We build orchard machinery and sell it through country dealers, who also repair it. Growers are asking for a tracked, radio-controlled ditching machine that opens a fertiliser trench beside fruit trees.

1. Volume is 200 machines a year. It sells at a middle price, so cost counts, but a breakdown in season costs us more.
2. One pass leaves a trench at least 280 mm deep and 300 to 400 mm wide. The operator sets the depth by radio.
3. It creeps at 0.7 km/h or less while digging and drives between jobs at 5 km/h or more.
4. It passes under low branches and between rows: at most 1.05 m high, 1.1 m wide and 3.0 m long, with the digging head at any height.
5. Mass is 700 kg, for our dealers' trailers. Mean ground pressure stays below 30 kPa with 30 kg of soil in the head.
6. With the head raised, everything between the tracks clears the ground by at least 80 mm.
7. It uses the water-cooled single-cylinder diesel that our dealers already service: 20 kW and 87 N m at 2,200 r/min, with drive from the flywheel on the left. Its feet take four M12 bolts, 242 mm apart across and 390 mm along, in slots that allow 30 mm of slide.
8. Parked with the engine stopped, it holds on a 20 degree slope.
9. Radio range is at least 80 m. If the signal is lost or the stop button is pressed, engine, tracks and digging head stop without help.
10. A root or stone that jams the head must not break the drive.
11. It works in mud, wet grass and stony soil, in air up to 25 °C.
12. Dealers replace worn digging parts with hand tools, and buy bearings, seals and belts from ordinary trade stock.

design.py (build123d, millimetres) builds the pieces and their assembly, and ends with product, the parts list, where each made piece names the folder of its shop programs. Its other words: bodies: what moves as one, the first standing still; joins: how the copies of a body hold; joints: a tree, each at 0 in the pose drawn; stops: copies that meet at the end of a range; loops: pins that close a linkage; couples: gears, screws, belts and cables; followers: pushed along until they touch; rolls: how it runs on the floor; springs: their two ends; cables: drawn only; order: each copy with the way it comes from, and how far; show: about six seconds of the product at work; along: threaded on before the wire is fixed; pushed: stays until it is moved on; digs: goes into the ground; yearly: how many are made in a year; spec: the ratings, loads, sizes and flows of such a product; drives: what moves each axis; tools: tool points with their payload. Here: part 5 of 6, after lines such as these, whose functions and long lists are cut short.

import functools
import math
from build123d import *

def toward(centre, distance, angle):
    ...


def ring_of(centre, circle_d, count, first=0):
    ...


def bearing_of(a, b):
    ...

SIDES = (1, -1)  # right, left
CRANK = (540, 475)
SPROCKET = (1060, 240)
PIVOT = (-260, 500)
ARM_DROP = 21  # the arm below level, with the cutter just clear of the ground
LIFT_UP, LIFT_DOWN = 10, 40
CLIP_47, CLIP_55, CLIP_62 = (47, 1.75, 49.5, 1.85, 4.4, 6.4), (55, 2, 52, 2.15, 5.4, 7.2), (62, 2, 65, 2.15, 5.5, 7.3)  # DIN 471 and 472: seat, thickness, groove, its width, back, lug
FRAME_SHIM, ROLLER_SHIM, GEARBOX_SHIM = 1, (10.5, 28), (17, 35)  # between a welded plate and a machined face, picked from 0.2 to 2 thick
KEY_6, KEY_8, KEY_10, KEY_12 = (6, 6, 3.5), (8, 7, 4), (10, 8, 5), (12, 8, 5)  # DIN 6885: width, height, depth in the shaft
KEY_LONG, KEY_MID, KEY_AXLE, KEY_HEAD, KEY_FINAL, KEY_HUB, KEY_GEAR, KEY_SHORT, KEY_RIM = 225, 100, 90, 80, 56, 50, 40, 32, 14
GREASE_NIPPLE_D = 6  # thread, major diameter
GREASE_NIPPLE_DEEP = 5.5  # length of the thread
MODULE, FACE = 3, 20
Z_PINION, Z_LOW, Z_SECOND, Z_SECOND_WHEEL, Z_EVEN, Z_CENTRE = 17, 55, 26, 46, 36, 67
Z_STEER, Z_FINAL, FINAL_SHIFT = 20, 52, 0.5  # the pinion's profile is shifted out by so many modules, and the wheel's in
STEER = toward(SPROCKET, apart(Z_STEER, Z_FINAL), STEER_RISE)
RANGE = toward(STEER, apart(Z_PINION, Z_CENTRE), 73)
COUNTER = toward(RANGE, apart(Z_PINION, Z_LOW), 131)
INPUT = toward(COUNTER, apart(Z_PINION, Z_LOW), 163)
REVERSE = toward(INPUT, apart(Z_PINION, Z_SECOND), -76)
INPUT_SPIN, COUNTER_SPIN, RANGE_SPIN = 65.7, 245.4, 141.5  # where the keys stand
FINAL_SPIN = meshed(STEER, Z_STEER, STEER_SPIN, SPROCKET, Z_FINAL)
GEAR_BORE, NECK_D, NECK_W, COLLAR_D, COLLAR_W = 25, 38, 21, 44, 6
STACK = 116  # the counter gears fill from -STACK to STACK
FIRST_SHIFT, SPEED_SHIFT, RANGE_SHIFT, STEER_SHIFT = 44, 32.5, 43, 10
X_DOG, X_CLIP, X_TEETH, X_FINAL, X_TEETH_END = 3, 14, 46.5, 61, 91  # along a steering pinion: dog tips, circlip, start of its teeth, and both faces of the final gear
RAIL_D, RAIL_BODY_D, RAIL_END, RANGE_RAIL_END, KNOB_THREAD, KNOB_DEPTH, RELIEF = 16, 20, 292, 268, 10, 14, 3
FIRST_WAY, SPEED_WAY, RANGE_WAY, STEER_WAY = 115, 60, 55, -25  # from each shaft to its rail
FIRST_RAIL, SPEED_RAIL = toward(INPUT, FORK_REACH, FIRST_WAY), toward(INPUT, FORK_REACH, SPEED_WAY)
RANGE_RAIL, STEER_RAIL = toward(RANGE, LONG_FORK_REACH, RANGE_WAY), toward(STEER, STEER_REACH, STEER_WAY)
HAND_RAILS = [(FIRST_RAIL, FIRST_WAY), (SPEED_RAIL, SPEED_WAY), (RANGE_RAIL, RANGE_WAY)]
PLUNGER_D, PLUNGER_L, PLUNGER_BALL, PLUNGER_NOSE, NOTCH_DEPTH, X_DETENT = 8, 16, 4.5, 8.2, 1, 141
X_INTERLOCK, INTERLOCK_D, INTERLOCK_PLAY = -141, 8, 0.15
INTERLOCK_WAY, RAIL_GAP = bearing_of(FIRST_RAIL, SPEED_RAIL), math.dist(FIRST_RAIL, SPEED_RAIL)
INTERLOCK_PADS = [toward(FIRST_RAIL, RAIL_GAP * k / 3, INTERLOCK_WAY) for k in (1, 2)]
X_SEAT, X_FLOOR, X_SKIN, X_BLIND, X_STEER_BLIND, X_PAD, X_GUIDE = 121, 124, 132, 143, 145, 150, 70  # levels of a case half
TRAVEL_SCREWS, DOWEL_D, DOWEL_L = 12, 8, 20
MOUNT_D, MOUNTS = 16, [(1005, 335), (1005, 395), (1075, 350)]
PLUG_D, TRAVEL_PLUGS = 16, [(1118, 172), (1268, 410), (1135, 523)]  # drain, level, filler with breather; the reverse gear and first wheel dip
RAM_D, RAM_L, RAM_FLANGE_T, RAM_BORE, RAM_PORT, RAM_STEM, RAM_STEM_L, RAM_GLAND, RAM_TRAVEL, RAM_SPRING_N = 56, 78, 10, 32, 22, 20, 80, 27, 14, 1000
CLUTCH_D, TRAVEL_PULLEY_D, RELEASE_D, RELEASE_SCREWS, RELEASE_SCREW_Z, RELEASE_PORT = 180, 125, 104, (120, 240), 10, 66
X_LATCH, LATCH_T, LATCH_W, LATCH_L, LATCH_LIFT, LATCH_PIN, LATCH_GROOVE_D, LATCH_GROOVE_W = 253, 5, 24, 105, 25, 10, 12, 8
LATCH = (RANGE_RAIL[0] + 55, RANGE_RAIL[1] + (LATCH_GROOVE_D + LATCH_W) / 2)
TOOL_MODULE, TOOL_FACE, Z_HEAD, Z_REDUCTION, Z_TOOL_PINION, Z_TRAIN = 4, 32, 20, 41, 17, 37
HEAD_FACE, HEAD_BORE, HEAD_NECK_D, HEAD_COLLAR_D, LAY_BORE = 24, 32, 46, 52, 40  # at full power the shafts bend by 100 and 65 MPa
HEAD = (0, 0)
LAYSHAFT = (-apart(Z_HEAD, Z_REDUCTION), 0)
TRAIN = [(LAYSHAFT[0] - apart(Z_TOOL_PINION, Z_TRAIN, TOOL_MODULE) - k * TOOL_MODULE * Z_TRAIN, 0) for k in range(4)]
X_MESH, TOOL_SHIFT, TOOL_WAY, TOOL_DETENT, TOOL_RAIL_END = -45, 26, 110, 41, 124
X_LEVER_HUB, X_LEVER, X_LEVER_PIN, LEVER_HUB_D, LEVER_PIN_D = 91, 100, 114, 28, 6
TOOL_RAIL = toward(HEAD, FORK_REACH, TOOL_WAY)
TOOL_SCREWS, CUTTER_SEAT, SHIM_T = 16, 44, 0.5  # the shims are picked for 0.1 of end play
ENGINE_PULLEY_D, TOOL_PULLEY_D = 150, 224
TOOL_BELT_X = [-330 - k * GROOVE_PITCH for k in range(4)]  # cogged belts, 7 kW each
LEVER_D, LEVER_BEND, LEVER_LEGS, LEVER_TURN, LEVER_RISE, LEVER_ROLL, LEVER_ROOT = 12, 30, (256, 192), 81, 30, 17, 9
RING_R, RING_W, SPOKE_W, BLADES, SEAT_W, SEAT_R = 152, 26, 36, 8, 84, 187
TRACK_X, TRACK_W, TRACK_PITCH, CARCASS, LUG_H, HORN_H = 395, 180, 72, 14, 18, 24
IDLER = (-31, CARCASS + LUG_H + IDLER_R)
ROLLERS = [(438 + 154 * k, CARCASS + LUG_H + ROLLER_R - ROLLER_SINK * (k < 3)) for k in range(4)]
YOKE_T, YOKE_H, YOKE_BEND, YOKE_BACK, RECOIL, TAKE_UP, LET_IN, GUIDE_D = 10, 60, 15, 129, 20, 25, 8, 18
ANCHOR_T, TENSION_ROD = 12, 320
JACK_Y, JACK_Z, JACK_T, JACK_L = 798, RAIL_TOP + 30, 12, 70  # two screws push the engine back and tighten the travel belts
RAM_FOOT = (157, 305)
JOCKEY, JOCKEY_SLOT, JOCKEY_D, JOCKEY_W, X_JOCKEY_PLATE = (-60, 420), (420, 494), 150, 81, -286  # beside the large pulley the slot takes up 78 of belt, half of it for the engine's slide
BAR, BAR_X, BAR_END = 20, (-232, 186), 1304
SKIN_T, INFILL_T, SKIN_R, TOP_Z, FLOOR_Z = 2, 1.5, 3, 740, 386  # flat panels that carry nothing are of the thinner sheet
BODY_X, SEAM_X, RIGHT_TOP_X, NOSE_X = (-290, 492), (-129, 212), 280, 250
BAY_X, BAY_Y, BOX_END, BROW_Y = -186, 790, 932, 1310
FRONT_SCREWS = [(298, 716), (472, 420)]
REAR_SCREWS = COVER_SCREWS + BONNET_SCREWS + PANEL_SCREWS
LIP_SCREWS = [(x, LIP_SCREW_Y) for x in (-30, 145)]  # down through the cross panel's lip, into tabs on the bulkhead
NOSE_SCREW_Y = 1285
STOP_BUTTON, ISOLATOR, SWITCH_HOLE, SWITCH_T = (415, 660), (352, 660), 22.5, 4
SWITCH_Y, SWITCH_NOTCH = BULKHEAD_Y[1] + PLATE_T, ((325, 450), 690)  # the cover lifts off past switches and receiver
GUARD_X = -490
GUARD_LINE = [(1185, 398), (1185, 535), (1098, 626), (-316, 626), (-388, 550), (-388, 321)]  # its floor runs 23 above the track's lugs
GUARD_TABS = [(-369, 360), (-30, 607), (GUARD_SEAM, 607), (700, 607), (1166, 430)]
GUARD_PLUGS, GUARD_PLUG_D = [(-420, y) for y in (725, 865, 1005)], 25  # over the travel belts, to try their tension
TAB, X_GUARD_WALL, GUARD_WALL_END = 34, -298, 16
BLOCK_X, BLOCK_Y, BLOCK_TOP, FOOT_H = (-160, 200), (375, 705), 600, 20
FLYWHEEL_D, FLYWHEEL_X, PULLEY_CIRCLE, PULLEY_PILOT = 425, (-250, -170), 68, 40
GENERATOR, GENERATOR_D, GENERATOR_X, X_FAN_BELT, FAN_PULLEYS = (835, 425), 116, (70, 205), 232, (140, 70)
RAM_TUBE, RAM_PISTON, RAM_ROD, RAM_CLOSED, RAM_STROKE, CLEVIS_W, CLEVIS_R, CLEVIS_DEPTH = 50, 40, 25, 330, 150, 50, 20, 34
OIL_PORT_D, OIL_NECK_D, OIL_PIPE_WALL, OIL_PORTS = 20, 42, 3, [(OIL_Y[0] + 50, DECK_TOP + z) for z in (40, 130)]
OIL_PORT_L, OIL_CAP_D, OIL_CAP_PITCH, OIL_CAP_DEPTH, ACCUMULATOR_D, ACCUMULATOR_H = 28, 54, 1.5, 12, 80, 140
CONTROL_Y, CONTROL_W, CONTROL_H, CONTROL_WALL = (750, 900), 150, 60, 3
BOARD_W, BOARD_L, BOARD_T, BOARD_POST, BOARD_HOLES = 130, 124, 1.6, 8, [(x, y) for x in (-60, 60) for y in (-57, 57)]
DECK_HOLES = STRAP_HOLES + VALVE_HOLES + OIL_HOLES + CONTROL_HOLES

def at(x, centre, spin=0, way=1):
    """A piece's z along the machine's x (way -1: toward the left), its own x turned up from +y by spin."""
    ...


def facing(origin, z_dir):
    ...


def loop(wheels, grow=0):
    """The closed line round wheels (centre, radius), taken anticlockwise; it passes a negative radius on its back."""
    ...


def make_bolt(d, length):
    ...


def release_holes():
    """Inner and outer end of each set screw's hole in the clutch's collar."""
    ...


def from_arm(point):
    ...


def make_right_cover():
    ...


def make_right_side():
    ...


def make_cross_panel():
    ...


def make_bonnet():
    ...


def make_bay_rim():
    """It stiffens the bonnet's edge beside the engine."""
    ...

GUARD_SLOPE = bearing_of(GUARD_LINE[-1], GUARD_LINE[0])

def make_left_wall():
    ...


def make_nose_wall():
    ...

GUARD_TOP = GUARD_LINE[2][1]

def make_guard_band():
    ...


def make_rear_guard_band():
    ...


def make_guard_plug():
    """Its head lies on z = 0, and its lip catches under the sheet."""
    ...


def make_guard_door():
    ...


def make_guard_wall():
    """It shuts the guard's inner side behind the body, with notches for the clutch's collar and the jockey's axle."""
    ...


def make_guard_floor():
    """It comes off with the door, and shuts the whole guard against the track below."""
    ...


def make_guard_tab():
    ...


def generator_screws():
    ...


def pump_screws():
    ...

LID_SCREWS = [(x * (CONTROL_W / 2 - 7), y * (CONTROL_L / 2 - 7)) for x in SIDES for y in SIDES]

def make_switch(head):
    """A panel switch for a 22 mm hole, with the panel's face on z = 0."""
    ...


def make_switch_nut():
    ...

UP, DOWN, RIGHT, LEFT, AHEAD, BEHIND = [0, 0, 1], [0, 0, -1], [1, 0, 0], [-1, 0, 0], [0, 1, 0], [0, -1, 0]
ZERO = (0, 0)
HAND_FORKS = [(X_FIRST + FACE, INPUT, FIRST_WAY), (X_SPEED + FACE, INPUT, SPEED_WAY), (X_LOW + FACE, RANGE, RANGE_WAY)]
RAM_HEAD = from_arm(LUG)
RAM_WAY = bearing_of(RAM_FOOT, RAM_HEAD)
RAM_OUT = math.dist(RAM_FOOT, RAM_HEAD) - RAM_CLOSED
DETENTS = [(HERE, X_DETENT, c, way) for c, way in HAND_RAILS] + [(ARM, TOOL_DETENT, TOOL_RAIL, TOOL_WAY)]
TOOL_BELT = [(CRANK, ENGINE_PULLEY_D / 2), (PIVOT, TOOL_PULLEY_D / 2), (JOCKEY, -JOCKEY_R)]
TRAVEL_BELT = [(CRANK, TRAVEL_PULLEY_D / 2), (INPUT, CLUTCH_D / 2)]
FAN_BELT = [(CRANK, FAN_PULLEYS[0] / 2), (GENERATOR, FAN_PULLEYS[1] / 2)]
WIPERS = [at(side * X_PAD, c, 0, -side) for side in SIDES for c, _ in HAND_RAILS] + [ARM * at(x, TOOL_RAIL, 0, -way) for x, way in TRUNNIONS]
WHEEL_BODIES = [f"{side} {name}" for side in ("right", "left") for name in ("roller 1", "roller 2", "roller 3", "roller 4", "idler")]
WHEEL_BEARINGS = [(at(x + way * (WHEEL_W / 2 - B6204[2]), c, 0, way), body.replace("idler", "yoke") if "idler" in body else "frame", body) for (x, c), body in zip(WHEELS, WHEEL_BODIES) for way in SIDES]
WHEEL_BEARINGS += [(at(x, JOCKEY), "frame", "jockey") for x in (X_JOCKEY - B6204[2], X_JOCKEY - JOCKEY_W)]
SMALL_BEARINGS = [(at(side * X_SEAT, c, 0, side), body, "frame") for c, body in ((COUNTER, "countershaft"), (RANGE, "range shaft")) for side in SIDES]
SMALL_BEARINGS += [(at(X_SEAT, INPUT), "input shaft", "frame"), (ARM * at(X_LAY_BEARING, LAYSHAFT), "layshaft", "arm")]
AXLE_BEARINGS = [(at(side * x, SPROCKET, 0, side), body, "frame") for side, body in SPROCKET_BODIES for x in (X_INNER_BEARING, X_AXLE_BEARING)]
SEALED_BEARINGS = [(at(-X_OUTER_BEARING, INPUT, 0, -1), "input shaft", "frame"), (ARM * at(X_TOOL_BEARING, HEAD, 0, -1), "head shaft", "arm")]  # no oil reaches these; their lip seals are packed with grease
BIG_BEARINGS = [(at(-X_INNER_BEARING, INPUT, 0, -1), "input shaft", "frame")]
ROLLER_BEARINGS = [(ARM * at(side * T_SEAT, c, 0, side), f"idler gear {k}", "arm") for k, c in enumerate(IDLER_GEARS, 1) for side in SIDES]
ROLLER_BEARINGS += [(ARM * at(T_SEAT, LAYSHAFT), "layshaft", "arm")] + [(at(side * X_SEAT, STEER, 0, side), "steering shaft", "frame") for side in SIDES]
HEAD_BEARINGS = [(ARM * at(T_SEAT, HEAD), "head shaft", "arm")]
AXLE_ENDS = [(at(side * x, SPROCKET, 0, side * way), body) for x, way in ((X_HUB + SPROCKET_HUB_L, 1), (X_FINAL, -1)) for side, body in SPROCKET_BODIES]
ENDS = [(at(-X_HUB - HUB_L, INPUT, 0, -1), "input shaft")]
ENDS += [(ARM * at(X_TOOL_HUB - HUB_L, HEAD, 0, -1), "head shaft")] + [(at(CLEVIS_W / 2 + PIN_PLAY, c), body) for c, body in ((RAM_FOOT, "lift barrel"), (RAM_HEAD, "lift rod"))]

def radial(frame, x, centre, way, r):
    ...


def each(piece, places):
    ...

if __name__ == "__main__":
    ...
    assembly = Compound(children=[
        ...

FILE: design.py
        make_right_cover(),  # Right cover-1
        at(BODY_X[1] - INFILL_T, ZERO) * make_right_side(),  # Right side-1
        make_cross_panel(),  # Cross panel-1
        make_bonnet(),  # Bonnet-1
        at(BAY_X - SKIN_T, ZERO) * make_bay_rim(),  # Bay rim-1
        at(BODY_X[0], ZERO) * make_left_wall(),  # Left wall-1
        at(NOSE_X - SKIN_T, ZERO) * make_nose_wall(),  # Nose wall-1
        make_guard_band(),  # Guard band-1
        make_rear_guard_band(),  # Rear guard band-1
        *each(make_guard_plug(), [Pos(*c, GUARD_TOP) for c in GUARD_PLUGS]),  # Guard plug
        *each(make_guard_tab(), [at(GUARD_X + INFILL_T, c) for c in GUARD_TABS]),  # Guard tab
        at(GUARD_X, ZERO) * make_guard_door(),  # Guard door-1
        at(X_GUARD_WALL, ZERO) * make_guard_wall(),  # Guard wall-1
        Pos(0, *GUARD_LINE[-1]) * Rot(GUARD_SLOPE, 0, 0) * make_guard_floor(),  # Guard floor-1
        *each(make_bolt(8, 12), [facing((x, 0, z), BEHIND) for x, z in REAR_SCREWS] + [Pos(*c, TOP_Z) for c in LIP_SCREWS]),  # Rear screw
        *each(make_bolt(8, 12), [facing((x, BOX_END, z), AHEAD) for x, z in FRONT_SCREWS]),  # Front screw
        *each(make_bolt(8, 20), [Pos(x, NOSE_SCREW_Y, TOP_Z) for x in BAR_X]),  # Nose screw
        *each(make_bolt(8, 12), [at(GUARD_X, c, 0, -1) for c in GUARD_TABS]),  # Door screw
        facing((STOP_BUTTON[0], SWITCH_Y, STOP_BUTTON[1]), AHEAD) * make_switch("mushroom"),  # Stop button-1
        facing((ISOLATOR[0], SWITCH_Y, ISOLATOR[1]), AHEAD) * make_switch("key"),  # Isolator-1
        *each(make_switch_nut(), [facing((x, SWITCH_Y - SWITCH_T, z), BEHIND) for x, z in (STOP_BUTTON, ISOLATOR)]),  # Switch nut
    ])


# ---- The product ----
GREEN, BLACK, GREY, ZINC, STEEL, RUBBER = "#35b94a paint", "black paint", "#55565e paint", "zinc steel", "bright steel", "black rubber"
MILD, STRONG, GEAR_STEEL, SHAFT_STEEL, C45, IRON, BRONZE = "mild steel S235", "structural steel S355", "case-hardening steel 16MnCr5", "alloy steel 42CrMo4", "steel C45", "cast iron", "phosphor bronze"
ENGINE = "single-cylinder diesel engine 20 kW at 2200 r/min, with water pump, thermostat, tank, intake, silencer, flywheel guard, starter and its relay, fuel solenoid, throttle actuator, oil and coolant switches"
CLUTCH = f"clutch pulley 2 x B {CLUTCH_D} with its collar: 160 Nm, closed by oil pressure and opened by springs"
TOOL_CLUTCH = f"clutch-brake pulley 4 x B {TOOL_PULLEY_D} with its collar: clutch closed by oil pressure, slips at 200 Nm; 30 Nm brake closed by springs"
PARKING_BRAKE = "flanged wet multi-disc brake 60 Nm, closed by springs and opened by oil pressure, 160 bar"
LIFT_RAM = "hydraulic cylinder 40/25 x 150, fork ends for 20 mm pins, 180 bar, with pilot check valve"
STEER_RAM = f"flanged hollow-piston hydraulic cylinder {RAM_BORE}/{RAM_STEM} x {RAM_TRAVEL}, return spring {RAM_SPRING_N} N, 160 bar"
THRUST_BEARING = "needle thrust bearing AXK 5578 with washers WS 81111 and AS 5578, 55 x 78 x 9, C 38 kN"
DETENT = "ball plunger M8 x 16, slot, steel, heavy spring, 36 to 60 N"
BOX = "ABS enclosure 150 x 150 x 64, IP65, with five cable glands and their inserts"


def made(material, finish, *names):
    return {name: {"folder": name.lower().replace(" ", "_"), "material": material, "finish": finish} for name in names}


def standard(kind, *names):
    return {name: {"bought": kind} for name in names}

def unit(kind, material, finish, grams, threads=(), **more):
    return {"bought": kind, "material": material, "finish": finish, "grams": grams, **({"threads": list(threads)} if threads else {}), **more}


def bearing(name, kind, inner, outer):
    return {f"{name} bearing {ring}": unit(kind, "bearing steel 100Cr6", "ground steel", grams) for ring, grams in (("inner", inner), ("outer", outer))}


def thread(d, pitch, a, b, male=False):
    return {"male": male, "d": d, "pitch": pitch, "from": list(a), "to": list(b)}


def c(name, *numbers):
    return [f"{name}-{k}" for k in numbers or (1,)]


def span(name, first, last):
    return c(name, *range(first, last + 1))


def ones(*names):
    return [f"{name}-1" for name in names]


PIECES = {
    **made(MILD, GREEN, "Cross tube", "Rear tube", "Frame rail", "Beam cheek", "Beam top", "Spring anchor", "Engine pad", "Jack lug", "Gearbox cheek", "Right tower", "Left tower", "Tower gusset", "Cylinder lug", "Rear bulkhead", "Front bulkhead", "Panel tab", "Switch plate", "Deck", "Bonnet bar", "Jockey plate", "Pivot eye"),
    **made(MILD, GREEN, "Hood foot", "Hood stub", "Hood arm", "Hood pad", "Hood cheek", "Tail rib", "Tail sheet", "Tail ramp", "Tail lip"),
    **made(STRONG, GREEN, "Right wing", "Left wing", "Hood plate", "Hood stay"),
    **made(MILD, GREEN, "Right cover", "Right side", "Cross panel", "Bonnet", "Bay rim", "Left wall", "Nose wall", "Guard band", "Rear guard band", "Guard tab", "Guard door", "Guard wall", "Guard floor"),
    **made(MILD, BLACK, "Oil trough", "Oil tank top", "Oil neck", "Oil port", "Jockey hub", "Jockey web", "Jockey roller", "Belt guard plate", "Belt guard post", "Belt guard band", "Belt guard face"),
    **made(MILD, ZINC, "End washer", "Axle washer", "Cutter washer", "Battery tray", "Battery strap", "Roller spacer", "Wrap guard", "Range latch"),
    **made(STRONG, BLACK, "Yoke", "Lever hub", "Wheel hub", "Roller disc", "Idler disc", "Sprocket", "Sprocket hub", "Cutter hub", "Cutter ring", "Share", "Share shank", "Spring seat", "Stop tube"),
    **made(STRONG, STEEL, "Fork", "Range fork", "Steering fork", "Tool fork", "First rail", "Speed rail", "Range rail"),
    **made(SHAFT_STEEL, STEEL, "Steering rail", "Tool rail", "Interlock pin"),
    **made(SHAFT_STEEL, BLACK, "Tool lever"),
    **made(IRON, GREY, "Right travel case", "Left travel case", "Right trenching case", "Left trenching case", "Axle housing", "Input housing", "Trunnion"),
    **made(IRON, BLACK, "Engine pulley"),
    **made(C45, ZINC, "Roller axle", "Idler axle", "Guide bush", "Jockey axle", "Cylinder pin"),
    **made(C45, STEEL, "Short spacer", "Middle spacer", "Long spacer", "Thrust ring", "Pinion collar", "Brake cup", "Seal sleeve", "Axle sleeve", "Cutter sleeve"),
    **made(C45, "blackened steel", "Right blade", "Left blade"),
    **made(GEAR_STEEL, STEEL, "Sliding pinion", "Speed cluster", "Speed wheel", "Range cluster", "Range wheel", "Third wheel", "First wheel", "Second wheel", "Low pinion", "Reverse gear", "Centre gear", "Steering pinion", "Final gear"),
    **made(GEAR_STEEL, STEEL, "Head pinion", "Reduction gear", "Idler gear", "Cutter gear", "Range shaft", "Layshaft"),
    **made(SHAFT_STEEL, STEEL, "Input shaft", "Countershaft", "Steering shaft", "Half shaft", "Reverse pin", "Head shaft", "Idler shaft", "Cutter shaft"),
    **made(BRONZE, "bronze", "Pivot bush", "Brake cone"),
    **made("spring steel", BLACK, "Recoil spring"),
    **made("FR4", "green plastic", "Control board"),
    **standard("ISO4017 M8x12", "Rear screw", "Front screw", "Door screw", "Belt guard screw"),
    **standard("ISO4017 M8x20", "Deck bolt", "Radiator screw", "Nose screw"),
    **standard("ISO4017 M8x25", "Valve bolt"),
    **standard("ISO4017 M10x16", "Hood bolt"),
    **standard("ISO4017 M10x25", "Roller bolt", "End bolt", "Foot bolt", "Jockey bolt"),
    **standard("ISO4017 M10x35", "Idler bolt"),
    **standard(f"ISO4017 M{MOUNT_D}x35", "Gearbox bolt"),
    **standard("ISO4017 M12x35", "Eye bolt", "Blade bolt", "Engine bolt", "Stay bolt"),
    **standard("ISO4017 M12x50", "Share bolt"),
    **standard(f"ISO4017 M12x{JACK_L}", "Jack screw"),
    **standard(f"ROD M16x{TENSION_ROD}", "Tension rod"),
    **standard("ISO4762 M3x8", "Board screw"),
    **standard("ISO4762 M4x10", "Receiver screw"),
    **standard("ISO4762 M4x12", "Lid screw"),
    **standard("ISO4762 M8x25", "Case screw", "Cylinder screw", "Generator screw", "Pump screw"),
    **standard("ISO4762 M8x30", "Housing screw", "Trunnion screw"),
    **standard("ISO4762 M8x35", "Cup screw"),
    **standard("ISO4762 M8x70", "Brake screw"),
    **standard("ISO4762 M10x30", "Pulley screw"),
    **standard("ISO4762 M10x100", "Piston screw"),
    **standard("ISO7040 M8", "Deck nut", "Latch nut"),
    **standard("ISO4032 M12", "Jack nut"),
    **standard("ISO4032 M16", "Tension nut"),
    **standard("ISO4026 M8x12", "Collar screw"),
    **standard("ISO7089 M10", "Jockey washer"),
    **standard("ISO7089 M12", "Engine washer"),
    **standard(f"ISO2338 {LEVER_PIN_D}x{LEVER_HUB_D}", "Lever pin"),
    **standard(f"ISO2338 {INTERLOCK_D}x8", "Interlock plug"),
    **standard("ISO7040 M12", "Blade nut", "Share nut", "Stay nut"),
    **standard(f"ISO2338 {DOWEL_D}x{DOWEL_L}", "Case dowel"),
    **standard("BEARING 6204", "Small bearing inner", "Small bearing outer"),
    **bearing("Wheel", "ball bearing 6204-2RS, 20 x 47 x 14, lip seals both sides, greased for life", 36, 70),
    **bearing("Big", "ball bearing 6206, 30 x 62 x 16", 70, 130),
    **bearing("Sealed", "ball bearing 6206-2RS, 30 x 62 x 16, lip seals both sides, greased for life", 70, 135),
    **bearing("Axle", "ball bearing 6208, 40 x 80 x 18, C0 19 kN", 130, 240),
    **bearing("Roller", "cylindrical roller bearing NJ206 E, 30 x 62 x 16, C 44 kN", 70, 140),
    **bearing("Head", "ball bearing 6305, 25 x 62 x 17", 80, 150),
    "Bearing cup": unit("taper roller bearing 30208, 40 x 80 x 19.75", "bearing steel 100Cr6", "ground steel", 139),
    "Bearing cone": unit("taper roller bearing 30208, 40 x 80 x 19.75", "bearing steel 100Cr6", "ground steel", 281),
    "Bearing shim": unit(f"shim ring 70 x 80 x {SHIM_T}", "steel", STEEL, 5),
    "Roller shim": unit(f"shim ring {ROLLER_SHIM[0]} x {ROLLER_SHIM[1]} x {FRAME_SHIM}", "steel", ZINC, 4),
    "Gearbox shim": unit(f"shim ring {GEARBOX_SHIM[0]} x {GEARBOX_SHIM[1]} x {FRAME_SHIM}", "steel", ZINC, 6),
    "Thrust bearing race": unit(THRUST_BEARING, "bearing steel 100Cr6", "ground steel", 94),
    "Thrust bearing cage": unit(THRUST_BEARING, "bearing steel 100Cr6", "ground steel", 46),
    "Thrust washer": unit("hardened thrust washer AS 5578, 55 x 78 x 1", "hardened steel", "ground steel", 18),
    **{name: unit(f"{kind} {size[0]} x {size[1]}, groove {size[2]} x {size[3]}", "spring steel", "blackened steel", grams, flexible=True)
       for name, kind, size, grams in (("Pinion circlip", "shaft circlip DIN 471", CLIP_55, 12), ("Head circlip", "bore circlip DIN 472", CLIP_62, 12), ("Layshaft circlip", "bore circlip DIN 472", CLIP_47, 7))},
    "Reverse bush": unit("wrapped bronze bush ISO 3547, 20 x 23 x 25, with oil pockets", BRONZE, "bronze", 21),
    "Latch screw": unit(f"shoulder screw {LATCH_PIN} x {LATCH_T + 1}, M8", "steel", ZINC, 19, [thread(8, 1.25, (0, 0, 0), (0, 0, -13), True)]),
    "Grease nipple": unit("grease nipple M6, DIN 71412 A, straight", ZINC, ZINC, 3.1, [thread(GREASE_NIPPLE_D, 1, (0, 0, -GREASE_NIPPLE_DEEP), (0, 0, 0), True)]),
    "Shaft seal": unit("rotary shaft seal 40 x 62 x 7, type AS, nbr", "rubber", RUBBER, 24),
    "Axle seal": unit("rotary shaft seal 50 x 80 x 8, type AS, nbr", "rubber", RUBBER, 42),
    "Cutter seal": unit("rotary shaft seal 50 x 68 x 7, type AS, nbr", "rubber", RUBBER, 24),
    "Rail wiper": unit("rod wiper seal 16 x 24 x 3, steel-cased, nbr", "rubber", RUBBER, 2),
    "Guard plug": unit(f"blanking grommet for a {GUARD_PLUG_D} mm hole in {SKIN_T} mm sheet", "rubber", RUBBER, 3),
    "Bore cap": unit("end cap seal 47 x 4, nbr", "rubber", RUBBER, 12),
    **{name: unit(f"parallel key DIN6885 A {key[0]} x {key[1]} x {length}, steel C45", C45, STEEL, round(key[0] * key[1] * length * 0.0076))
       for name, key, length in (("Long key", KEY_8, KEY_LONG), ("Feather key", KEY_8, KEY_MID), ("Hub key", KEY_8, KEY_HUB), ("Axle key", KEY_12, KEY_AXLE), ("Final key", KEY_12, KEY_FINAL), ("Cluster key", KEY_6, KEY_RIM),
                                 ("Brake key", KEY_6, KEY_SHORT), ("Head key", KEY_10, KEY_HEAD), ("Short key", KEY_12, KEY_SHORT), ("Gear key", KEY_12, KEY_GEAR), ("Cutter key", KEY_10, KEY_HUB))},
    "Oil plug": unit("screw plug DIN908 M16x1.5 with sealing ring", "steel", ZINC, 24, [thread(PLUG_D, 1.5, (0, 0, 0), (0, 0, -12), True)]),
    "Breather plug": unit("breather plug M16x1.5 with filter and sealing ring", "steel", ZINC, 45, [thread(PLUG_D, 1.5, (0, 0, 0), (0, 0, -10), True)]),
    "Ball knob": unit("ball knob DIN319 C 40 M10", "bakelite", "black plastic", 42, [thread(KNOB_THREAD, 1.5, (0, 0, 0), (0, 0, KNOB_DEPTH + 2))]),
    "Lever knob": unit("ball knob 40 mm, M12, black", "bakelite", "black plastic", 41, [thread(LEVER_D, 1.75, (0, 0, 0), (0, 0, KNOB_DEPTH + 2))]),
    "Detent body": unit(DETENT, "mild steel", "blackened steel", 4, [thread(PLUNGER_D, 1.25, (0, 0, 0), (0, 0, PLUNGER_L), True)]),
    "Detent ball": unit(DETENT, "hardened steel", "ground steel", 0.4),
    "Track": unit("rubber track 180 x 72 x 41, steel cords and cores", "rubber", RUBBER, 19000, flexible=True),
    "Tool belt": unit(f"cogged V-belt BX, 17 x 11, pitch length {round(loop(TOOL_BELT).length, -1):.0f}", "rubber", RUBBER, 400, flexible=True),
    "Travel belt": unit(f"cogged V-belt BX, 17 x 11, pitch length {round(loop(TRAVEL_BELT).length, -1):.0f}", "rubber", RUBBER, 290, flexible=True),
    "Generator belt": unit(f"V-belt A, 13 x 8, pitch length {round(loop(FAN_BELT).length, -1):.0f}", "rubber", RUBBER, 100, flexible=True),
    "Engine block": unit(ENGINE, "cast iron", "#2b2b30 paint", 122000, [thread(8, 1.25, (BLOCK_X[1], *p), (BLOCK_X[1] - 18, *p)) for p in generator_screws() + pump_screws()]),
    "Crankshaft": unit(ENGINE, "cast iron", "#2b2b30 paint", 52000, [thread(10, 1.5, (*p, FLYWHEEL_X[0]), (*p, FLYWHEEL_X[0] + 24)) for p in ring_of(ZERO, PULLEY_CIRCLE, 4)]),
    "Fuel tank": unit(ENGINE, "steel", "#e0182d paint", 7000),
    "Filler cap": unit(ENGINE, "steel", BLACK, 150),
    "Intake elbow": unit(ENGINE, "aluminium", "#3c3c44 paint", 900),
    "Intake hose": unit(ENGINE, "rubber", RUBBER, 400),
    "Hose clip": unit(ENGINE, "stainless steel", "chrome", 25),
    "Air cleaner": unit(ENGINE, "steel", "#c9c9cc paint", 1500),
    "Silencer": unit(ENGINE, "steel", "#34343e paint", 3800),
    "Tail pipe": unit(ENGINE, "stainless steel", "chrome", 150),
    "Flywheel guard": unit(ENGINE, "steel", "#2b2b30 paint", 1500),
    "Starter relay": unit(ENGINE, "PA6", "black plastic", 60),
    "Throttle actuator": unit(ENGINE, "aluminium", BLACK, 400),
    "Radiator": unit("aluminium radiator, core 460 x 308 x 42, with pressure cap, two guarded 225 mm fans 12 V 120 W, their thermal switch, relay and 30 A fuse", "aluminium", BLACK, 6800),
    "Generator": unit("generator 14 V 35 A with regulator", "aluminium", "aluminium", 2200),
    "Generator rotor": unit("generator 14 V 35 A with regulator", "steel", ZINC, 700),
    "Gear pump": unit("gear pump 3 cm3 a turn, 160 bar, for the engine's camshaft drive", "aluminium", "aluminium", 1900),
    "Clutch pulley": unit(CLUTCH, "cast iron", BLACK, 7500),
    "Clutch collar": unit(CLUTCH, "aluminium", "aluminium", 600, [thread(8, 1.25, *ends[::-1]) for ends in release_holes()]),
    "Tool pulley": unit(TOOL_CLUTCH, "cast iron", BLACK, 13500),
    "Tool clutch collar": unit(TOOL_CLUTCH, "aluminium", "aluminium", 400, [thread(8, 1.25, *ends[::-1]) for ends in release_holes()]),
    "Parking brake": unit(PARKING_BRAKE, "cast iron", BLACK, 2650),
    "Brake hub": unit(PARKING_BRAKE, "hardened steel", STEEL, 170),
    "Lift barrel": unit(LIFT_RAM, "steel", BLACK, 2500),
    "Lift rod": unit(LIFT_RAM, "steel, hard chromed", "chrome", 1500),
    "Steering cylinder": unit(STEER_RAM, "steel", BLACK, 1280),
    "Steering piston": unit(STEER_RAM, "steel, hard chromed", "chrome", 190),
    "Valve bank": unit("solenoid valve bank, four sections of seat valves, 12 V 18 W coils, with 0.5 l accumulator, unloading valve 120 to 140 bar, relief and return filter", "steel", BLACK, 9500),
    "Breather cap": unit(f"screw-on breather cap M{OIL_NECK_D}x{OIL_CAP_PITCH} with filter", "PA6", "black plastic", 45, [thread(OIL_NECK_D, OIL_CAP_PITCH, (0, 0, -OIL_CAP_DEPTH), (0, 0, 0))]),
    "Battery": unit("starter battery 12 V 60 Ah, 242 x 175 x 190, with terminal covers and a 20 A fuse on the post", "PP", "black plastic", 15000),
    "Control box": unit(BOX, "ABS", "light grey plastic", 260, [thread(3, 0.5, (*p, CONTROL_WALL + BOARD_POST), (*p, CONTROL_WALL)) for p in BOARD_HOLES] + [thread(4, 0.7, (*p, CONTROL_H), (*p, CONTROL_H - 12)) for p in LID_SCREWS]),
    "Control lid": unit(BOX, "ABS", "light grey plastic", 90),
    "Radio receiver": unit("radio receiver, IP65, 12 channels, serial output, 5 V 0.3 W, 100 m", "ABS", "black plastic", 60),
    "Stop button": unit("emergency stop 22 mm, twist release, 2 NC, 12 V 10 A", "PA6", "red plastic", 60, [thread(22, 1, (0, 0, 0), (0, 0, -12), True)]),
    "Isolator": unit("key isolator switch 22 mm, 12 V 50 A", "PA6", "black plastic", 70, [thread(22, 1, (0, 0, 0), (0, 0, -12), True)]),
    "Switch nut": unit("panel nut M22x1", "brass", "chrome", 8, [thread(22, 1, (0, 0, 0), (0, 0, 4))]),
}

BEARING_SETS = {"Wheel": WHEEL_BEARINGS, "Small": SMALL_BEARINGS, "Big": BIG_BEARINGS, "Sealed": SEALED_BEARINGS, "Axle": AXLE_BEARINGS, "Roller": ROLLER_BEARINGS, "Head": HEAD_BEARINGS}
HAND_SHIFTS = ["first", "speed", "range", "tool"]
FORKS = dict(zip(HAND_SHIFTS, ["Fork-1", "Fork-2", "Range fork-1", "Tool fork-1"]))
RAILS = dict(zip(HAND_SHIFTS, ones("First rail", "Speed rail", "Range rail", "Tool rail")))
SLIDERS = dict(zip(HAND_SHIFTS, ones("Sliding pinion", "Speed cluster", "Range cluster", "Head pinion")))
SLIDER_PARTS = dict(zip(HAND_SHIFTS, [ones("Pinion collar"), ["Cluster key-1", "Speed wheel-1"], ["Cluster key-2", "Range wheel-1"], []]))
NAMED_SIDES = list(enumerate(("right", "left"), 1))
HOOD_COPIES = ones("Hood plate", "Tail sheet", "Tail ramp", "Tail lip") + c("Hood cheek", 1, 2) + c("Tail rib", 1, 2) + c("Hood stay", 1, 2)
BRACKETS = [[f"{name}-{k}" for name in ("Hood foot", "Hood stub", "Hood arm", "Hood pad")] + ones(f"{side.title()} wing") for k, side in NAMED_SIDES]
WHEEL_COPIES = [  # hub, discs, axle
    (f"Wheel hub-{5 * k + n}", *((c("Roller disc", 8 * k + 2 * n - 1, 8 * k + 2 * n), f"Roller axle-{4 * k + n}") if n < 5 else (c("Idler disc", 2 * k + 1, 2 * k + 2), f"Idler axle-{k + 1}")))
    for k in (0, 1) for n in (1, 2, 3, 4, 5)
]


def bodies():
    found = {
        "frame": ones("Frame rail"),
        "crank": ones("Crankshaft", "Engine pulley") + span("Pulley screw", 1, 4),
        "generator": ones("Generator rotor"),
        "jockey": ones("Jockey hub", "Jockey web", "Jockey roller"),
        "input shaft": ones("Input shaft", "Long key", "Clutch pulley", "Hub key", "Seal sleeve"),
        "countershaft": ones("Countershaft", "First wheel", "Second wheel", "Low pinion", "Short spacer", "Middle spacer", "Long spacer") + c("Long key", 2) + c("Third wheel", 1, 2) + c("Thrust ring", 1, 2),
        "reverse gear": ones("Reverse gear", "Reverse bush"),
        "range shaft": ones("Range shaft", "Feather key", "Brake key", "Brake hub"),
        "range latch": ones("Range latch"),
        "steering shaft": ones("Steering shaft", "Centre gear"),
        "arm": ones("Left trenching case", "Right trenching case", "Bore cap", "Head circlip", "Layshaft circlip", "Tool clutch collar") + c("Trunnion", 1, 2) + span("Trunnion screw", 1, 12) + span("Case screw", TRAVEL_SCREWS + 1, TRAVEL_SCREWS + TOOL_SCREWS)
        + c("Case dowel", 3, 4) + c("Oil plug", 3, 4) + c("Breather plug", 2) + c("Bearing shim", 1, 2) + c("Shaft seal", 2) + c("Cutter seal", 1, 2) + c("Bearing cup", 1, 2) + c("Detent body", 4)
        + c("Rail wiper", 7, 8) + c("Collar screw", 3, 4) + ones("Share", "Share shank") + c("Share bolt", 1, 2) + c("Share nut", 1, 2)
        + BRACKETS[0] + BRACKETS[1] + span("Foot bolt", 1, 8) + HOOD_COPIES + span("Hood bolt", 1, 4) + span("Stay bolt", 1, 4) + span("Stay nut", 1, 4),
        "head shaft": ones("Head shaft", "Tool pulley", "Head key") + c("Hub key", 2) + c("Seal sleeve", 2),
        "layshaft": ones("Layshaft", "Short key", "Reduction gear"),
        "cutter": ones("Cutter shaft", "Cutter gear") + span("Cutter key", 1, 4) + [copy for name in ("Gear key", "Bearing cone", "Cutter sleeve", "Wrap guard", "Cutter hub", "Cutter ring", "Cutter washer") for copy in c(name, 1, 2)]
        + c("End bolt", 9, 10) + span("Right blade", 1, BLADES) + span("Left blade", 1, BLADES) + span("Blade bolt", 1, 4 * BLADES) + span("Blade nut", 1, 4 * BLADES),
        "interlock": ones("Interlock pin"),
        "lift barrel": ones("Lift barrel", "Cylinder pin"),
        "lift rod": ones("Lift rod") + c("Cylinder pin", 2),
    }
    for k in (1, 2, 3):
        found[f"idler gear {k}"] = c("Idler gear", k) + c("Idler shaft", k)
    for k, name in enumerate(HAND_SHIFTS, 1):
        found[f"{name} slider"] = [SLIDERS[name]] + SLIDER_PARTS[name]
        found[f"{name} fork"] = [FORKS[name], RAILS[name]] + (ones("Tool lever", "Lever hub", "Lever pin", "Lever knob") if name == "tool" else c("Ball knob", k))
        found[f"{name} detent"] = c("Detent ball", k)
    for k, side in NAMED_SIDES:
        found[f"{side} pinion"] = [f"{name}-{k}" for name in ("Steering pinion", "Brake cone", "Thrust bearing race", "Thrust washer", "Pinion circlip")]
        found[f"{side} fork"] = [f"{name}-{k}" for name in ("Steering fork", "Thrust bearing cage", "Steering rail", "Steering piston", "Piston screw")]
        found[f"{side} sprocket"] = [f"{name}-{k}" for name in ("Half shaft", "Final gear", "Axle sleeve", "Sprocket hub", "Sprocket")] + c("Axle key", 2 * k - 1, 2 * k) + c("Final key", 2 * k - 1, 2 * k)
        found[f"{side} yoke"] = c("Yoke", k) + c("Idler axle", k) + [copy for name in ("Guide bush", "Idler bolt") for copy in c(name, 2 * k - 1, 2 * k)]
    found.update({body: [hub, *discs] for body, (hub, discs, _) in zip(WHEEL_BODIES, WHEEL_COPIES)})
    for kind, bearings in BEARING_SETS.items():
        for k, (_, inner, outer) in enumerate(bearings, 1):
            found[inner] += c(f"{kind} bearing inner", k)
            found[outer] += c(f"{kind} bearing outer", k)
    for k, (_, body) in enumerate(ENDS, 1):
        found[body] += c("End washer", k) + c("End bolt", k)
    for k, (_, body) in enumerate(AXLE_ENDS, 1):
        found[body] += c("Axle washer", k) + c("End bolt", len(ENDS) + k)
    return found


def joins():
    welds = [(f"Frame rail-{k}", other) for k in (1, 2) for other in c("Cross tube", 1, 2) + ones("Rear tube", "Rear bulkhead", "Front bulkhead") + c("Engine pad", 2 * k - 1, 2 * k) + c("Jack lug", k) + c("Gearbox cheek", k)]
    welds += [(cheek, tube) for cheek in c("Beam cheek", 1, 3) for tube in c("Cross tube", 1, 2)]
    welds += [(cheek, other) for k in (1, 2) for cheek in c("Beam cheek", 2 * k - 1, 2 * k) for other in c("Beam top", k) + c("Spring anchor", k)]
    welds += [("Rear tube-1", tower) for tower in ones("Right tower", "Left tower")] + [("Cross tube-1", other) for other in ones("Cylinder lug", "Right tower")]
    welds += [("Tower gusset-1", other) for other in ones("Right tower", "Rear tube", "Frame rail")] + [("Tower gusset-2", other) for other in ones("Left tower", "Rear tube")] + [("Left tower-1", "Jockey plate-1")]
    welds += [("Rear bulkhead-1", other) for other in ones("Deck") + c("Panel tab", 1, 2)] + [("Front bulkhead-1", other) for other in ones("Deck", "Switch plate") + c("Bonnet bar", 1, 2)]
    welds += [(f"{a}-{k}", f"{b}-{k}") for k in (1, 2) for a, b in (("Sprocket hub", "Sprocket"), ("Cutter hub", "Cutter ring"), ("Spring seat", "Stop tube"), ("Steering fork", "Steering rail"))]
    welds += [(f"Tension rod-{k}", f"Tension nut-{4 * k - 3}") for k in (1, 2)] + [("Jockey web-1", other) for other in ones("Jockey hub", "Jockey roller")]
    welds += [("Lever hub-1", "Tool lever-1"), ("Rear guard band-1", "Guard wall-1"), ("Guard door-1", "Guard floor-1"), ("Share-1", "Share shank-1")]
    welds += [("Belt guard plate-1", post) for post in c("Belt guard post", 1, 2)] + [("Belt guard face-1", "Belt guard band-1")]
    welds += [(FORKS[name], RAILS[name]) for name in HAND_SHIFTS] + [("Hood plate-1", other) for other in ones("Tail ramp") + c("Hood stay", 1, 2)] + [("Tail ramp-1", "Tail sheet-1")]
    welds += [pair for foot, stub, arm, pad, wing in BRACKETS for pair in ((foot, stub), (stub, arm), (arm, pad), (stub, wing))]
    welds += [pair for k in (1, 2) for pair in (("Hood plate-1", f"Hood cheek-{k}"), *((other, f"Tail rib-{k}") for other in ones("Hood plate", "Tail sheet", "Tail lip")))] + [("Tail sheet-1", "Tail lip-1")]
    welds += [("Right cover-1", "Right side-1")] + [("Bonnet-1", other) for other in ones("Left wall", "Nose wall", "Bay rim")]
    welds += [(band, other) for band, tabs in (("Rear guard band-1", (1, 2, 3)), ("Guard band-1", (3, 4, 5))) for other in ones("Left wall") + c("Guard tab", *tabs)]
    welds += [("Oil trough-1", other) for other in ones("Oil tank top") + c("Oil port", 1, 2)] + [("Oil tank top-1", "Oil neck-1")]
    welds += [(hub, disc) for hub, discs, _ in WHEEL_COPIES for disc in discs]

    cases, halves = ones("Right travel case", "Left travel case"), ones("Right trenching case", "Left trenching case")
    seats = {
        "Wheel": [(axle, hub) for hub, _, axle in WHEEL_COPIES for _ in SIDES] + [("Jockey axle-1", "Jockey hub-1")] * 2,
        "Small": [(bar, case) for bar in ones("Countershaft", "Range shaft") for case in cases] + [("Input shaft-1", cases[0]), ("Layshaft-1", halves[1])],
        "Big": [("Input shaft-1", "Input housing-1")],
        "Sealed": [("Input shaft-1", "Input housing-1"), ("Head shaft-1", "Trunnion-2")],
        "Axle": [(f"Half shaft-{k}", f"Axle housing-{k}") for k in (1, 2) for _ in SIDES],
        "Roller": [(bar, half) for bar in c("Idler shaft", 1, 2, 3) for half in halves] + [("Layshaft-1", halves[0])] + [("Steering shaft-1", case) for case in cases],
        "Head": [("Head shaft-1", halves[0])],
    }
    pressed = [pair for kind, found in seats.items() for k, (bar, seat) in enumerate(found, 1) for pair in ((f"{kind} bearing inner-{k}", bar), (f"{kind} bearing outer-{k}", seat))]
    pressed += [("Shaft seal-1", "Input housing-1"), ("Shaft seal-2", "Trunnion-2"), ("Speed wheel-1", "Speed cluster-1"), ("Range wheel-1", "Range cluster-1")]
    pressed += [(f"{a}-{k}", f"{b}-{k}") for k in (1, 2) for a, b in (("Axle seal", "Axle housing"), ("Sprocket hub", "Half shaft"))]
    pressed += [pair for k, half in enumerate(halves, 1) for pair in ((f"Cutter seal-{k}", half), (f"Bearing cup-{k}", half), (f"Bearing cone-{k}", "Cutter shaft-1"), (f"Pivot bush-{k}", f"Pivot eye-{k}"))]
    pressed += [(f"Case dowel-{k}", cases[1] if k < 3 else halves[1]) for k in (1, 2, 3, 4)] + [(f"Idler gear-{k}", f"Idler shaft-{k}") for k in (1, 2, 3)]
    pressed += [(f"Final gear-{k}", f"Half shaft-{k}") for k in (1, 2)] + [("Centre gear-1", "Steering shaft-1"), ("Reduction gear-1", "Layshaft-1"), ("Reverse pin-1", cases[1]), ("Bore cap-1", halves[1]), ("Bore cap-2", cases[1]), ("Bore cap-3", cases[1]), ("Interlock plug-1", cases[1]), ("Lever pin-1", "Lever hub-1"), ("Lever pin-1", "Tool rail-1")]
    pressed += [(f"Brake cone-{k}", f"Steering pinion-{k}") for k in (1, 2)] + [("Pinion collar-1", "Sliding pinion-1"), ("Reverse bush-1", "Reverse gear-1"), ("Cutter gear-1", "Cutter shaft-1")]
    pressed += list(zip(span("Rail wiper", 1, len(WIPERS)), [case for case in cases for _ in HAND_RAILS] + halves))
    return [[a, b, "weld"] for a, b in welds] + [[a, b, "press"] for a, b in pressed] + [[plug, "Guard band-1", "snap"] for plug in c("Guard plug", 1, 2, 3)]  # MIG fillets, made in jigs


def hinge(name, on, centre, x=0, **more):
    return {"name": name, "type": "hinge", "on": on, "moves": name, "at": [x, *centre], "axis": RIGHT, **more}


def slide(name, on, where, way, travel, **more):
    return {"name": name, "type": "slide", "on": on, "moves": name, "at": list(where), "axis": list(way), "range": list(travel), **more}


SHIFT_RANGES = dict(zip(HAND_SHIFTS, [(-FIRST_SHIFT, 0), (-SPEED_SHIFT, SPEED_SHIFT), (0, RANGE_SHIFT), (-TOOL_SHIFT, 0)]))
SHIFT_SHAFTS = dict(zip(HAND_SHIFTS, [("input shaft", INPUT), ("input shaft", INPUT), ("range shaft", RANGE), ("head shaft", PIVOT)]))
SHIFT_RAILS = dict(zip(HAND_SHIFTS, [FIRST_RAIL, SPEED_RAIL, RANGE_RAIL, from_arm(TOOL_RAIL)]))
SHIFT_GROOVES = dict(zip(HAND_SHIFTS, [x + NECK_W / 2 for x, _, _ in HAND_FORKS] + [X_MESH - HEAD_FACE - NECK_W / 2]))


def joints():
    found = [hinge("crank", "frame", CRANK), hinge("generator", "frame", GENERATOR, X_FAN_BELT), hinge("jockey", "frame", JOCKEY, TOOL_BELT_X[1])]
    found += [hinge(name, "frame", centre) for name, centre in (("input shaft", INPUT), ("countershaft", COUNTER), ("range shaft", RANGE), ("steering shaft", STEER))]
    found += [hinge("reverse gear", "frame", REVERSE, -STACK + FACE / 2), {**hinge("lift", "frame", PIVOT, range=[-LIFT_DOWN, LIFT_UP]), "moves": "arm", "axis": LEFT}]
    found += [hinge(name, "arm", from_arm(centre)) for name, centre in zip(("head shaft", "layshaft", "idler gear 1", "idler gear 2", "idler gear 3", "cutter"), [HEAD, LAYSHAFT] + TRAIN)]
    found += [hinge("lift barrel", "frame", RAM_FOOT), slide("lift rod", "lift barrel", (0, *RAM_HEAD), (0, *toward(ZERO, 1, RAM_WAY)), (-RAM_OUT, RAM_STROKE - RAM_OUT))]
    for k, (name, detent) in enumerate(zip(HAND_SHIFTS, DETENTS), 1):
        case, (bar, centre), ball = "arm" if name == "tool" else "frame", SHIFT_SHAFTS[name], radial(*detent, PLUNGER_NOSE)
        first = {"speed": {"after": {"first fork": -FIRST_SHIFT / 2}}, "range": {"after": {"range latch": LATCH_LIFT}}}.get(name, {})
        found += [slide(f"{name} fork", case, (SHIFT_GROOVES[name], *SHIFT_RAILS[name]), RIGHT, SHIFT_RANGES[name], holds_by=[f"Detent ball-{k}", RAILS[name]], **first)]
        found += [slide(f"{name} slider", bar, (SHIFT_GROOVES[name], *centre), RIGHT, SHIFT_RANGES[name])]
        found += [slide(f"{name} detent", case, tuple(ball.position), tuple(ball.z_axis.direction), (0, NOTCH_DEPTH + 0.2))]
    found += [{**hinge("range latch", "frame", LATCH, X_LATCH, range=[0, LATCH_LIFT], holds_by="hand"), "axis": LEFT}]
    found += [slide("interlock", "frame", (X_INTERLOCK, *INTERLOCK_PADS[0]), outward(INTERLOCK_WAY), (-NOTCH_DEPTH, 0.1))]
    for (k, side), way in zip(NAMED_SIDES, SIDES):
        found += [{**slide(f"{side} steering", "frame", (way * X_PAD, *STEER_RAIL), (way, 0, 0), (0, STEER_SHIFT)), "moves": f"{side} fork"}]
        found += [slide(f"{side} pinion", "steering shaft", (way * X_FINAL, *STEER), (way, 0, 0), (0, STEER_SHIFT)), hinge(f"{side} sprocket", "frame", SPROCKET, way * TRACK_X)]
        found += [slide(f"{side} yoke", "frame", (way * TRACK_X, *IDLER), AHEAD, (0, RECOIL)), hinge(f"{side} idler", f"{side} yoke", IDLER, way * TRACK_X)]
        found += [hinge(f"{side} roller {n}", "frame", centre, way * TRACK_X) for n, centre in enumerate(ROLLERS, 1)]
    return found


def couples():
    def mesh(follows, drive, wheel, teeth_on, pinion, teeth_by):
        return {"follows": follows, "drive": drive, "ratio": -teeth_by / teeth_on, "between": [wheel, pinion]}

    def belt(follows, drive, wheel, driver, band, **more):
        return {"follows": follows, "drive": drive, "between": [wheel, driver], "belt": band, **more}

    found = [
        belt("generator", "crank", "Generator rotor-1", "Crankshaft-1", "Generator belt-1"),
        belt("input shaft", "crank", "Clutch pulley-1", "Engine pulley-1", "Travel belt-1"),
        belt("head shaft", "crank", "Tool pulley-1", "Engine pulley-1", "Tool belt-1"),
        belt("jockey", "crank", "Jockey roller-1", "Engine pulley-1", "Tool belt-1", crossed=True),
        mesh("countershaft", "input shaft", "First wheel-1", Z_LOW, "Sliding pinion-1", Z_PINION),
        mesh("reverse gear", "countershaft", "Reverse gear-1", Z_SECOND, "Third wheel-1", Z_EVEN),
        mesh("range shaft", "countershaft", "Range wheel-1", Z_LOW, "Low pinion-1", Z_PINION),
        mesh("steering shaft", "range shaft", "Centre gear-1", Z_CENTRE, "Range shaft-1", Z_PINION),
        mesh("layshaft", "head shaft", "Reduction gear-1", Z_REDUCTION, "Head pinion-1", Z_HEAD),
        mesh("idler gear 1", "layshaft", "Idler gear-1", Z_TRAIN, "Layshaft-1", Z_TOOL_PINION),
        mesh("idler gear 2", "idler gear 1", "Idler gear-2", Z_TRAIN, "Idler gear-1", Z_TRAIN),
        mesh("idler gear 3", "idler gear 2", "Idler gear-3", Z_TRAIN, "Idler gear-2", Z_TRAIN),
        mesh("cutter", "idler gear 3", "Cutter gear-1", Z_TRAIN, "Idler gear-3", Z_TRAIN),
    ]
    for k, side in NAMED_SIDES:
        found += [mesh(f"{side} sprocket", "steering shaft", f"Final gear-{k}", Z_FINAL, f"Steering pinion-{k}", Z_STEER)]
        found += [belt(body, f"{side} sprocket", discs[0], f"Sprocket-{k}", f"Track-{k}") for body, (_, discs, _) in zip(WHEEL_BODIES, WHEEL_COPIES) if body.startswith(side)]
    return found


def put(copies, way=None, travel=150, **more):
    return {"put": [copies] if isinstance(copies, str) else copies, **({"from": list(way), "travel": travel} if way else {}), **more}


def group(name, *steps):
    return {"group": name, "steps": list(steps)}


def rings(kind, k):
    return c(f"{kind} bearing inner", k) + c(f"{kind} bearing outer", k)


def outward(centre_way, arm=False):
    return (0, *toward(ZERO, 1, centre_way + ARM_DROP * arm))


SIDE_WAYS = [(1, RIGHT, LEFT), (2, LEFT, RIGHT)]  # number of the side, outward, inward


def frame_order():
    steps = [put(c("Cross tube", 1)), put(c("Frame rail", 1, 2), UP), put(c("Cross tube", 2) + ones("Rear tube"), DOWN), put(ones("Cylinder lug", "Right tower") + span("Engine pad", 1, 4) + c("Jack lug", 1, 2), UP, 250), put("Left tower-1", LEFT, 60)]
    steps += [put(c("Tower gusset", 1, 2), BEHIND, 20), put("Jockey plate-1", AHEAD, 20)]
    for k, out, _ in SIDE_WAYS:
        steps += [group(f"beam {k}", put(f"Beam cheek-{2 * k - 1}"), put(f"Spring anchor-{k}", out, 20), put(f"Beam cheek-{2 * k}", out, 20), put(f"Beam top-{k}", UP, 20)), put([f"@beam {k}"], out), put(f"Gearbox cheek-{k}", out, 40)]
        steps += [group(f"jack {k}", put(f"Jack screw-{k}"), put(f"Jack nut-{k}", BEHIND, 60)), put([f"@jack {k}"], AHEAD)]
    return steps + [put(ones("Rear bulkhead", "Front bulkhead"), UP, 300), put("Deck-1", UP, 400), put(ones("Switch plate") + c("Panel tab", 1, 2), AHEAD, 20), put(c("Bonnet bar", 1, 2), AHEAD)]


def running_gear_order():
    steps = []
    for k, (body, (hub, discs, axle)) in enumerate(zip(WHEEL_BODIES, WHEEL_COPIES)):
        spacers = [put(disc.replace("disc", ring), out, 20) for ring in ("spacer", "shim") for disc, out in zip(discs, (RIGHT, LEFT)) if "roller" in body]
        steps.append(group(body, put(hub), put(discs[0], RIGHT, 30), put(discs[1], LEFT, 30), put(rings("Wheel", 2 * k + 2), LEFT, 40), put(axle, RIGHT), put(rings("Wheel", 2 * k + 1), RIGHT, 40), *spacers))
    for k, side in NAMED_SIDES:
        head, preload, setting, lock = span("Tension nut", 4 * k - 3, 4 * k)
        steps += [group(f"seat {k}", put(f"Spring seat-{k}"), put(f"Stop tube-{k}", BEHIND, 20))]
        steps += [group(f"yoke {k}", put(f"Tension rod-{k}"), put(head, BEHIND, 20), *[put(item, AHEAD, 500) for item in (f"Yoke-{k}", f"Recoil spring-{k}", f"@seat {k}", preload, setting)])]
        steps += [put([f"@yoke {k}"], BEHIND, 520), put(lock, path=[[0, 50, 0], [0, 0, -150]]), put([f"@{side} idler"], BEHIND, 250)]
        steps += [put(f"{name}-{2 * k - 2 + n}", out, 45) for name in ("Guide bush", "Idler bolt") for n, out, _ in SIDE_WAYS]
        steps += [put([f"@{side} roller {n}"], DOWN) for n in (1, 2, 3, 4)] + [put(c("Roller bolt", *range(8 * k - 8 + n, 8 * k + 1, 2)), out, 30) for n, out, _ in SIDE_WAYS]
    return steps


def shifter(name, gear_copy, fork, bar, way):
    """A fork is welded to its rail, and then set into its gear's groove."""
    return [group(f"{name} rail", put(bar), put(fork, RIGHT, 400)), group(f"{name} shifter", put(gear_copy), put([f"@{name} rail"], way, 60))]

def travel_order():
    steps = [group("input", put("Input housing-1"), put(rings("Big", 1), RIGHT, 30), put("Input shaft-1", LEFT, 560), put(rings("Sealed", 1), LEFT, 110), put("Seal sleeve-1", LEFT, 90), put("Shaft seal-1", LEFT, 90),
                   put(ones("Long key", "Hub key"), outward(INPUT_SPIN), 20))]
    for k, out, back in SIDE_WAYS:
        keys = [put(c("Axle key", 2 * k - 1 + n) + c("Final key", 2 * k - 1 + n), outward(FINAL_SPIN + 180 * n), 20) for n in (0, 1)]
        steps.append(group(f"axle {k}", put(f"Axle housing-{k}"), put(rings("Axle", 2 * k - 1), back, 30), put(f"Half shaft-{k}", out, 400), put(rings("Axle", 2 * k), out), put(f"Axle sleeve-{k}", out), put(f"Axle seal-{k}", out), *keys))
        steps.append(group(f"steering rail {k}", put(f"Steering rail-{k}"), put(f"Steering fork-{k}", back, 40)))
        steps.append(group(f"steering {k} shifter", put(f"Steering pinion-{k}"), put(f"Brake cone-{k}", out, 25), put(c("Thrust bearing race", k) + c("Thrust bearing cage", k), back, 50),
                           put([f"@steering rail {k}"], back, 160), put(f"Thrust washer-{k}", back, 20), put(f"Pinion circlip-{k}", back, 20)))
        steps.append(group(f"final {k}", put(f"Final gear-{k}"), put([f"@steering {k} shifter"], outward(bearing_of(SPROCKET, STEER)), 40)))  # the cone overlaps the wheel, so they go in meshed
    for name, spin, way in (("speed", INPUT_SPIN, RIGHT), ("range", RANGE_SPIN, LEFT)):
        key, wheel = SLIDER_PARTS[name]
        steps.append(group(f"{name} slider", put(SLIDERS[name]), put(key, outward(spin), 20), put(wheel, way, 30)))
    steps += [group("first slider", put("Sliding pinion-1"), put("Pinion collar-1", RIGHT, 20)), group("reverse gear", put("Reverse gear-1"), put("Reverse bush-1", RIGHT, 30))]
    for name, way in zip(HAND_SHIFTS, (FIRST_WAY, SPEED_WAY, RANGE_WAY)):
        steps += shifter(name, f"@{name} slider", FORKS[name], RAILS[name], outward(way))
    steps.append(group("countershaft", put("Countershaft-1"), put("Long key-2", outward(COUNTER_SPIN), 20), put("Third wheel-1", LEFT, 60), put("Thrust ring-2", LEFT, 30), put(rings("Small", 2), LEFT, 30)))
    steps.append(group("range shaft", put("Range shaft-1"), put("Feather key-1", outward(RANGE_SPIN), 20)))
    steps.append(group("steering shaft", put("Steering shaft-1"), put("Centre gear-1", RIGHT, 160)))

    def half(k, out, back):
        return [put([f"@axle {k}"], out), put(span("Housing screw", 6 * k - 5, 6 * k), out, 40), *[put(rings("Small", n), back) for n in ((1, 3, 5), (4,))[k - 1]], put(rings("Roller", 7 + k), back), put(f"Brake cup-{k}", back), put(span("Cup screw", 3 * k - 2, 3 * k), back),
                put([f"@final {k}"], back, 180), put(f"Axle washer-{k + 2}", back, 80), put(f"End bolt-{k + 6}", back, 90)]

    steps.append(group("right half", put("Right travel case-1"), *half(*SIDE_WAYS[0]), put(c("Oil plug", 1, 2) + ones("Breather plug"), RIGHT, 20)))
    stack = [["@countershaft"], ["@first shifter"], "Short spacer-1", "First wheel-1", "Middle spacer-1", "Second wheel-1", ["@steering shaft"], ["@range shaft"], "Low pinion-1",
             ["@range shifter"], ["@speed shifter"], "Long spacer-1", "Third wheel-2", "Thrust ring-1"]
    neutral = {copy: [-FIRST_SHIFT / 2, 0, 0] for copy in (SLIDERS["first"], "Pinion collar-1", FORKS["first"], RAILS["first"])}
    neutral["Interlock pin-1"] = [round(v * -NOTCH_DEPTH, 2) for v in outward(INTERLOCK_WAY)]
    steps.append(group(
        "travel gearbox", put("Left travel case-1"), *half(*SIDE_WAYS[1]), put(["@input"], LEFT, 320), put(span("Housing screw", 13, 18), LEFT, 40),
        put(["@reverse gear"], RIGHT), put("Reverse pin-1", RIGHT), put("Interlock pin-1", outward(INTERLOCK_WAY + 180), 100), put("Interlock plug-1", outward(INTERLOCK_WAY + 180), 20),
        *[put(item, RIGHT, 480, **({"aside": neutral} if item == ["@speed shifter"] else {})) for item in stack],
        put(c("Case dowel", 1, 2), RIGHT, 20), put(["@right half"], RIGHT, 340), put(span("Case screw", 1, TRAVEL_SCREWS), RIGHT, 40), put(c("Bore cap", 2, 3), LEFT, 20),
        *[put(c("Detent body", k) + c("Detent ball", k), outward(way), 30) for k, (_, way) in enumerate(HAND_RAILS, 1)],
        *[step for k, out, _ in SIDE_WAYS for step in (put(c("Steering cylinder", k) + c("Steering piston", k), out, 40), put(c("Cylinder screw", 2 * k - 1, 2 * k) + c("Piston screw", k), out, 110))],
        *[put(span("Rail wiper", 3 * k - 2, 3 * k) + span("Gearbox shim", 3 * k - 2, 3 * k), out, 170) for k, out, _ in SIDE_WAYS],
        put("Brake key-1", outward(RANGE_SPIN), 20), put(ones("Parking brake", "Brake hub"), LEFT, 60), put(span("Brake screw", 1, 4), LEFT, 80)))
    steps += [put(["@travel gearbox"], AHEAD, 300)] + [put(span("Gearbox bolt", 3 * k - 2, 3 * k), out, 40) for k, out, _ in SIDE_WAYS]
    for k, out, _ in SIDE_WAYS:
        steps += [group(f"sprocket {k}", put(f"Sprocket hub-{k}"), put(f"Sprocket-{k}", out, 90)), put([f"@sprocket {k}"], out), put(f"Axle washer-{k}", out, 20), put(f"End bolt-{k + 4}", out, 40)]
    steps += [put("Clutch collar-1", LEFT)] + [put(f"Collar screw-{k}", outward(90 - way), 20) for k, way in enumerate(RELEASE_SCREWS, 1)]
    return steps + [put("Clutch pulley-1", LEFT), put("End washer-1", LEFT, 70), put("End bolt-1", LEFT, 90), put("Radiator-1", AHEAD), put(span("Radiator screw", 1, 4), RIGHT, 25)]


def deck_order():
    tank = group("oil tank", put("Oil trough-1"), put("Oil tank top-1", UP, 180), put("Oil neck-1", UP, 20), put(c("Oil port", 1, 2), LEFT, 20), put("Breather cap-1", UP, 30))
    control = group("control", put("Control box-1"), put("Control board-1", UP, 70), put(span("Board screw", 1, 4), UP, 70), put("Control lid-1", UP, 20), put(span("Lid screw", 1, 4), UP, 20))
    return [tank, control, put(["@oil tank"], UP, 350), put(["@control"], UP, 350), put("Battery tray-1", UP, 350), put(ones("Battery", "Valve bank"), UP, 350), put("Battery strap-1", UP, 350),
            put(span("Deck bolt", 1, 8) + c("Valve bolt", 1, 2), UP, 350), put(span("Deck nut", 1, len(DECK_HOLES)), path=[[0, 0, -45], [250, 0, 0]]),
            put(ones("Stop button", "Isolator", "Radio receiver"), AHEAD, 60), put(c("Switch nut", 1, 2), BEHIND, 45), put(c("Receiver screw", 1, 2), AHEAD, 20)]


def engine_order():
    back = group("belt guard back", put("Belt guard plate-1"), put(c("Belt guard post", 1, 2), RIGHT, 20))
    cover = group("belt guard", put("Belt guard face-1"), put("Belt guard band-1", LEFT, 60))
    engine = group(
        "engine", put(ones("Engine block", "Crankshaft")), put("Engine pulley-1", LEFT, 20), put(span("Pulley screw", 1, 4), LEFT, 200), put(ones("Generator", "Generator rotor"), AHEAD, 250),
        put(["@belt guard back"], RIGHT, 60), put(c("Generator screw", 1, 2), RIGHT, 60), put("Gear pump-1", RIGHT, 20), put(c("Pump screw", 1, 2), RIGHT, 90), put("Generator belt-1", in_place="wound"),
        put(["@belt guard"], RIGHT, 60), put(c("Belt guard screw", 1, 2), RIGHT, 20),
        put(ones("Air cleaner", "Starter relay"), UP, 60), put("Flywheel guard-1", outward(100), 240), put("Throttle actuator-1", RIGHT, 60))
    roller = group("jockey roller", put("Jockey hub-1"), put("Jockey web-1", LEFT, 60), put("Jockey roller-1", LEFT, 90))
    jockey = group("jockey", put("Jockey axle-1"), put(rings("Wheel", 21), LEFT, 100), put(["@jockey roller"], LEFT, 100), put(rings("Wheel", 22), LEFT, 30), put("End washer-5", LEFT, 10), put("End bolt-11", LEFT, 30))
    return [back, cover, engine, put(["@engine"], UP, 520), put(span("Engine washer", 1, 4), UP, 520), put(span("Engine bolt", 1, 4), UP, 520), put("Silencer-1", path=[[0, -15, 0], [0, 0, 60], [0, -200, 0]]), put("Tail pipe-1", RIGHT),
            put("Fuel tank-1", UP), put(ones("Filler cap", "Intake elbow"), UP, 60), group("intake", put("Intake hose-1"), put("Hose clip-1", LEFT, 20)), put(["@intake"], UP, 60),
            roller, jockey, put(["@jockey"], LEFT, 60), *[put(copy, path=[[45, 0, 0], [0, 0, 450]]) for copy in ones("Jockey washer", "Jockey bolt")]]
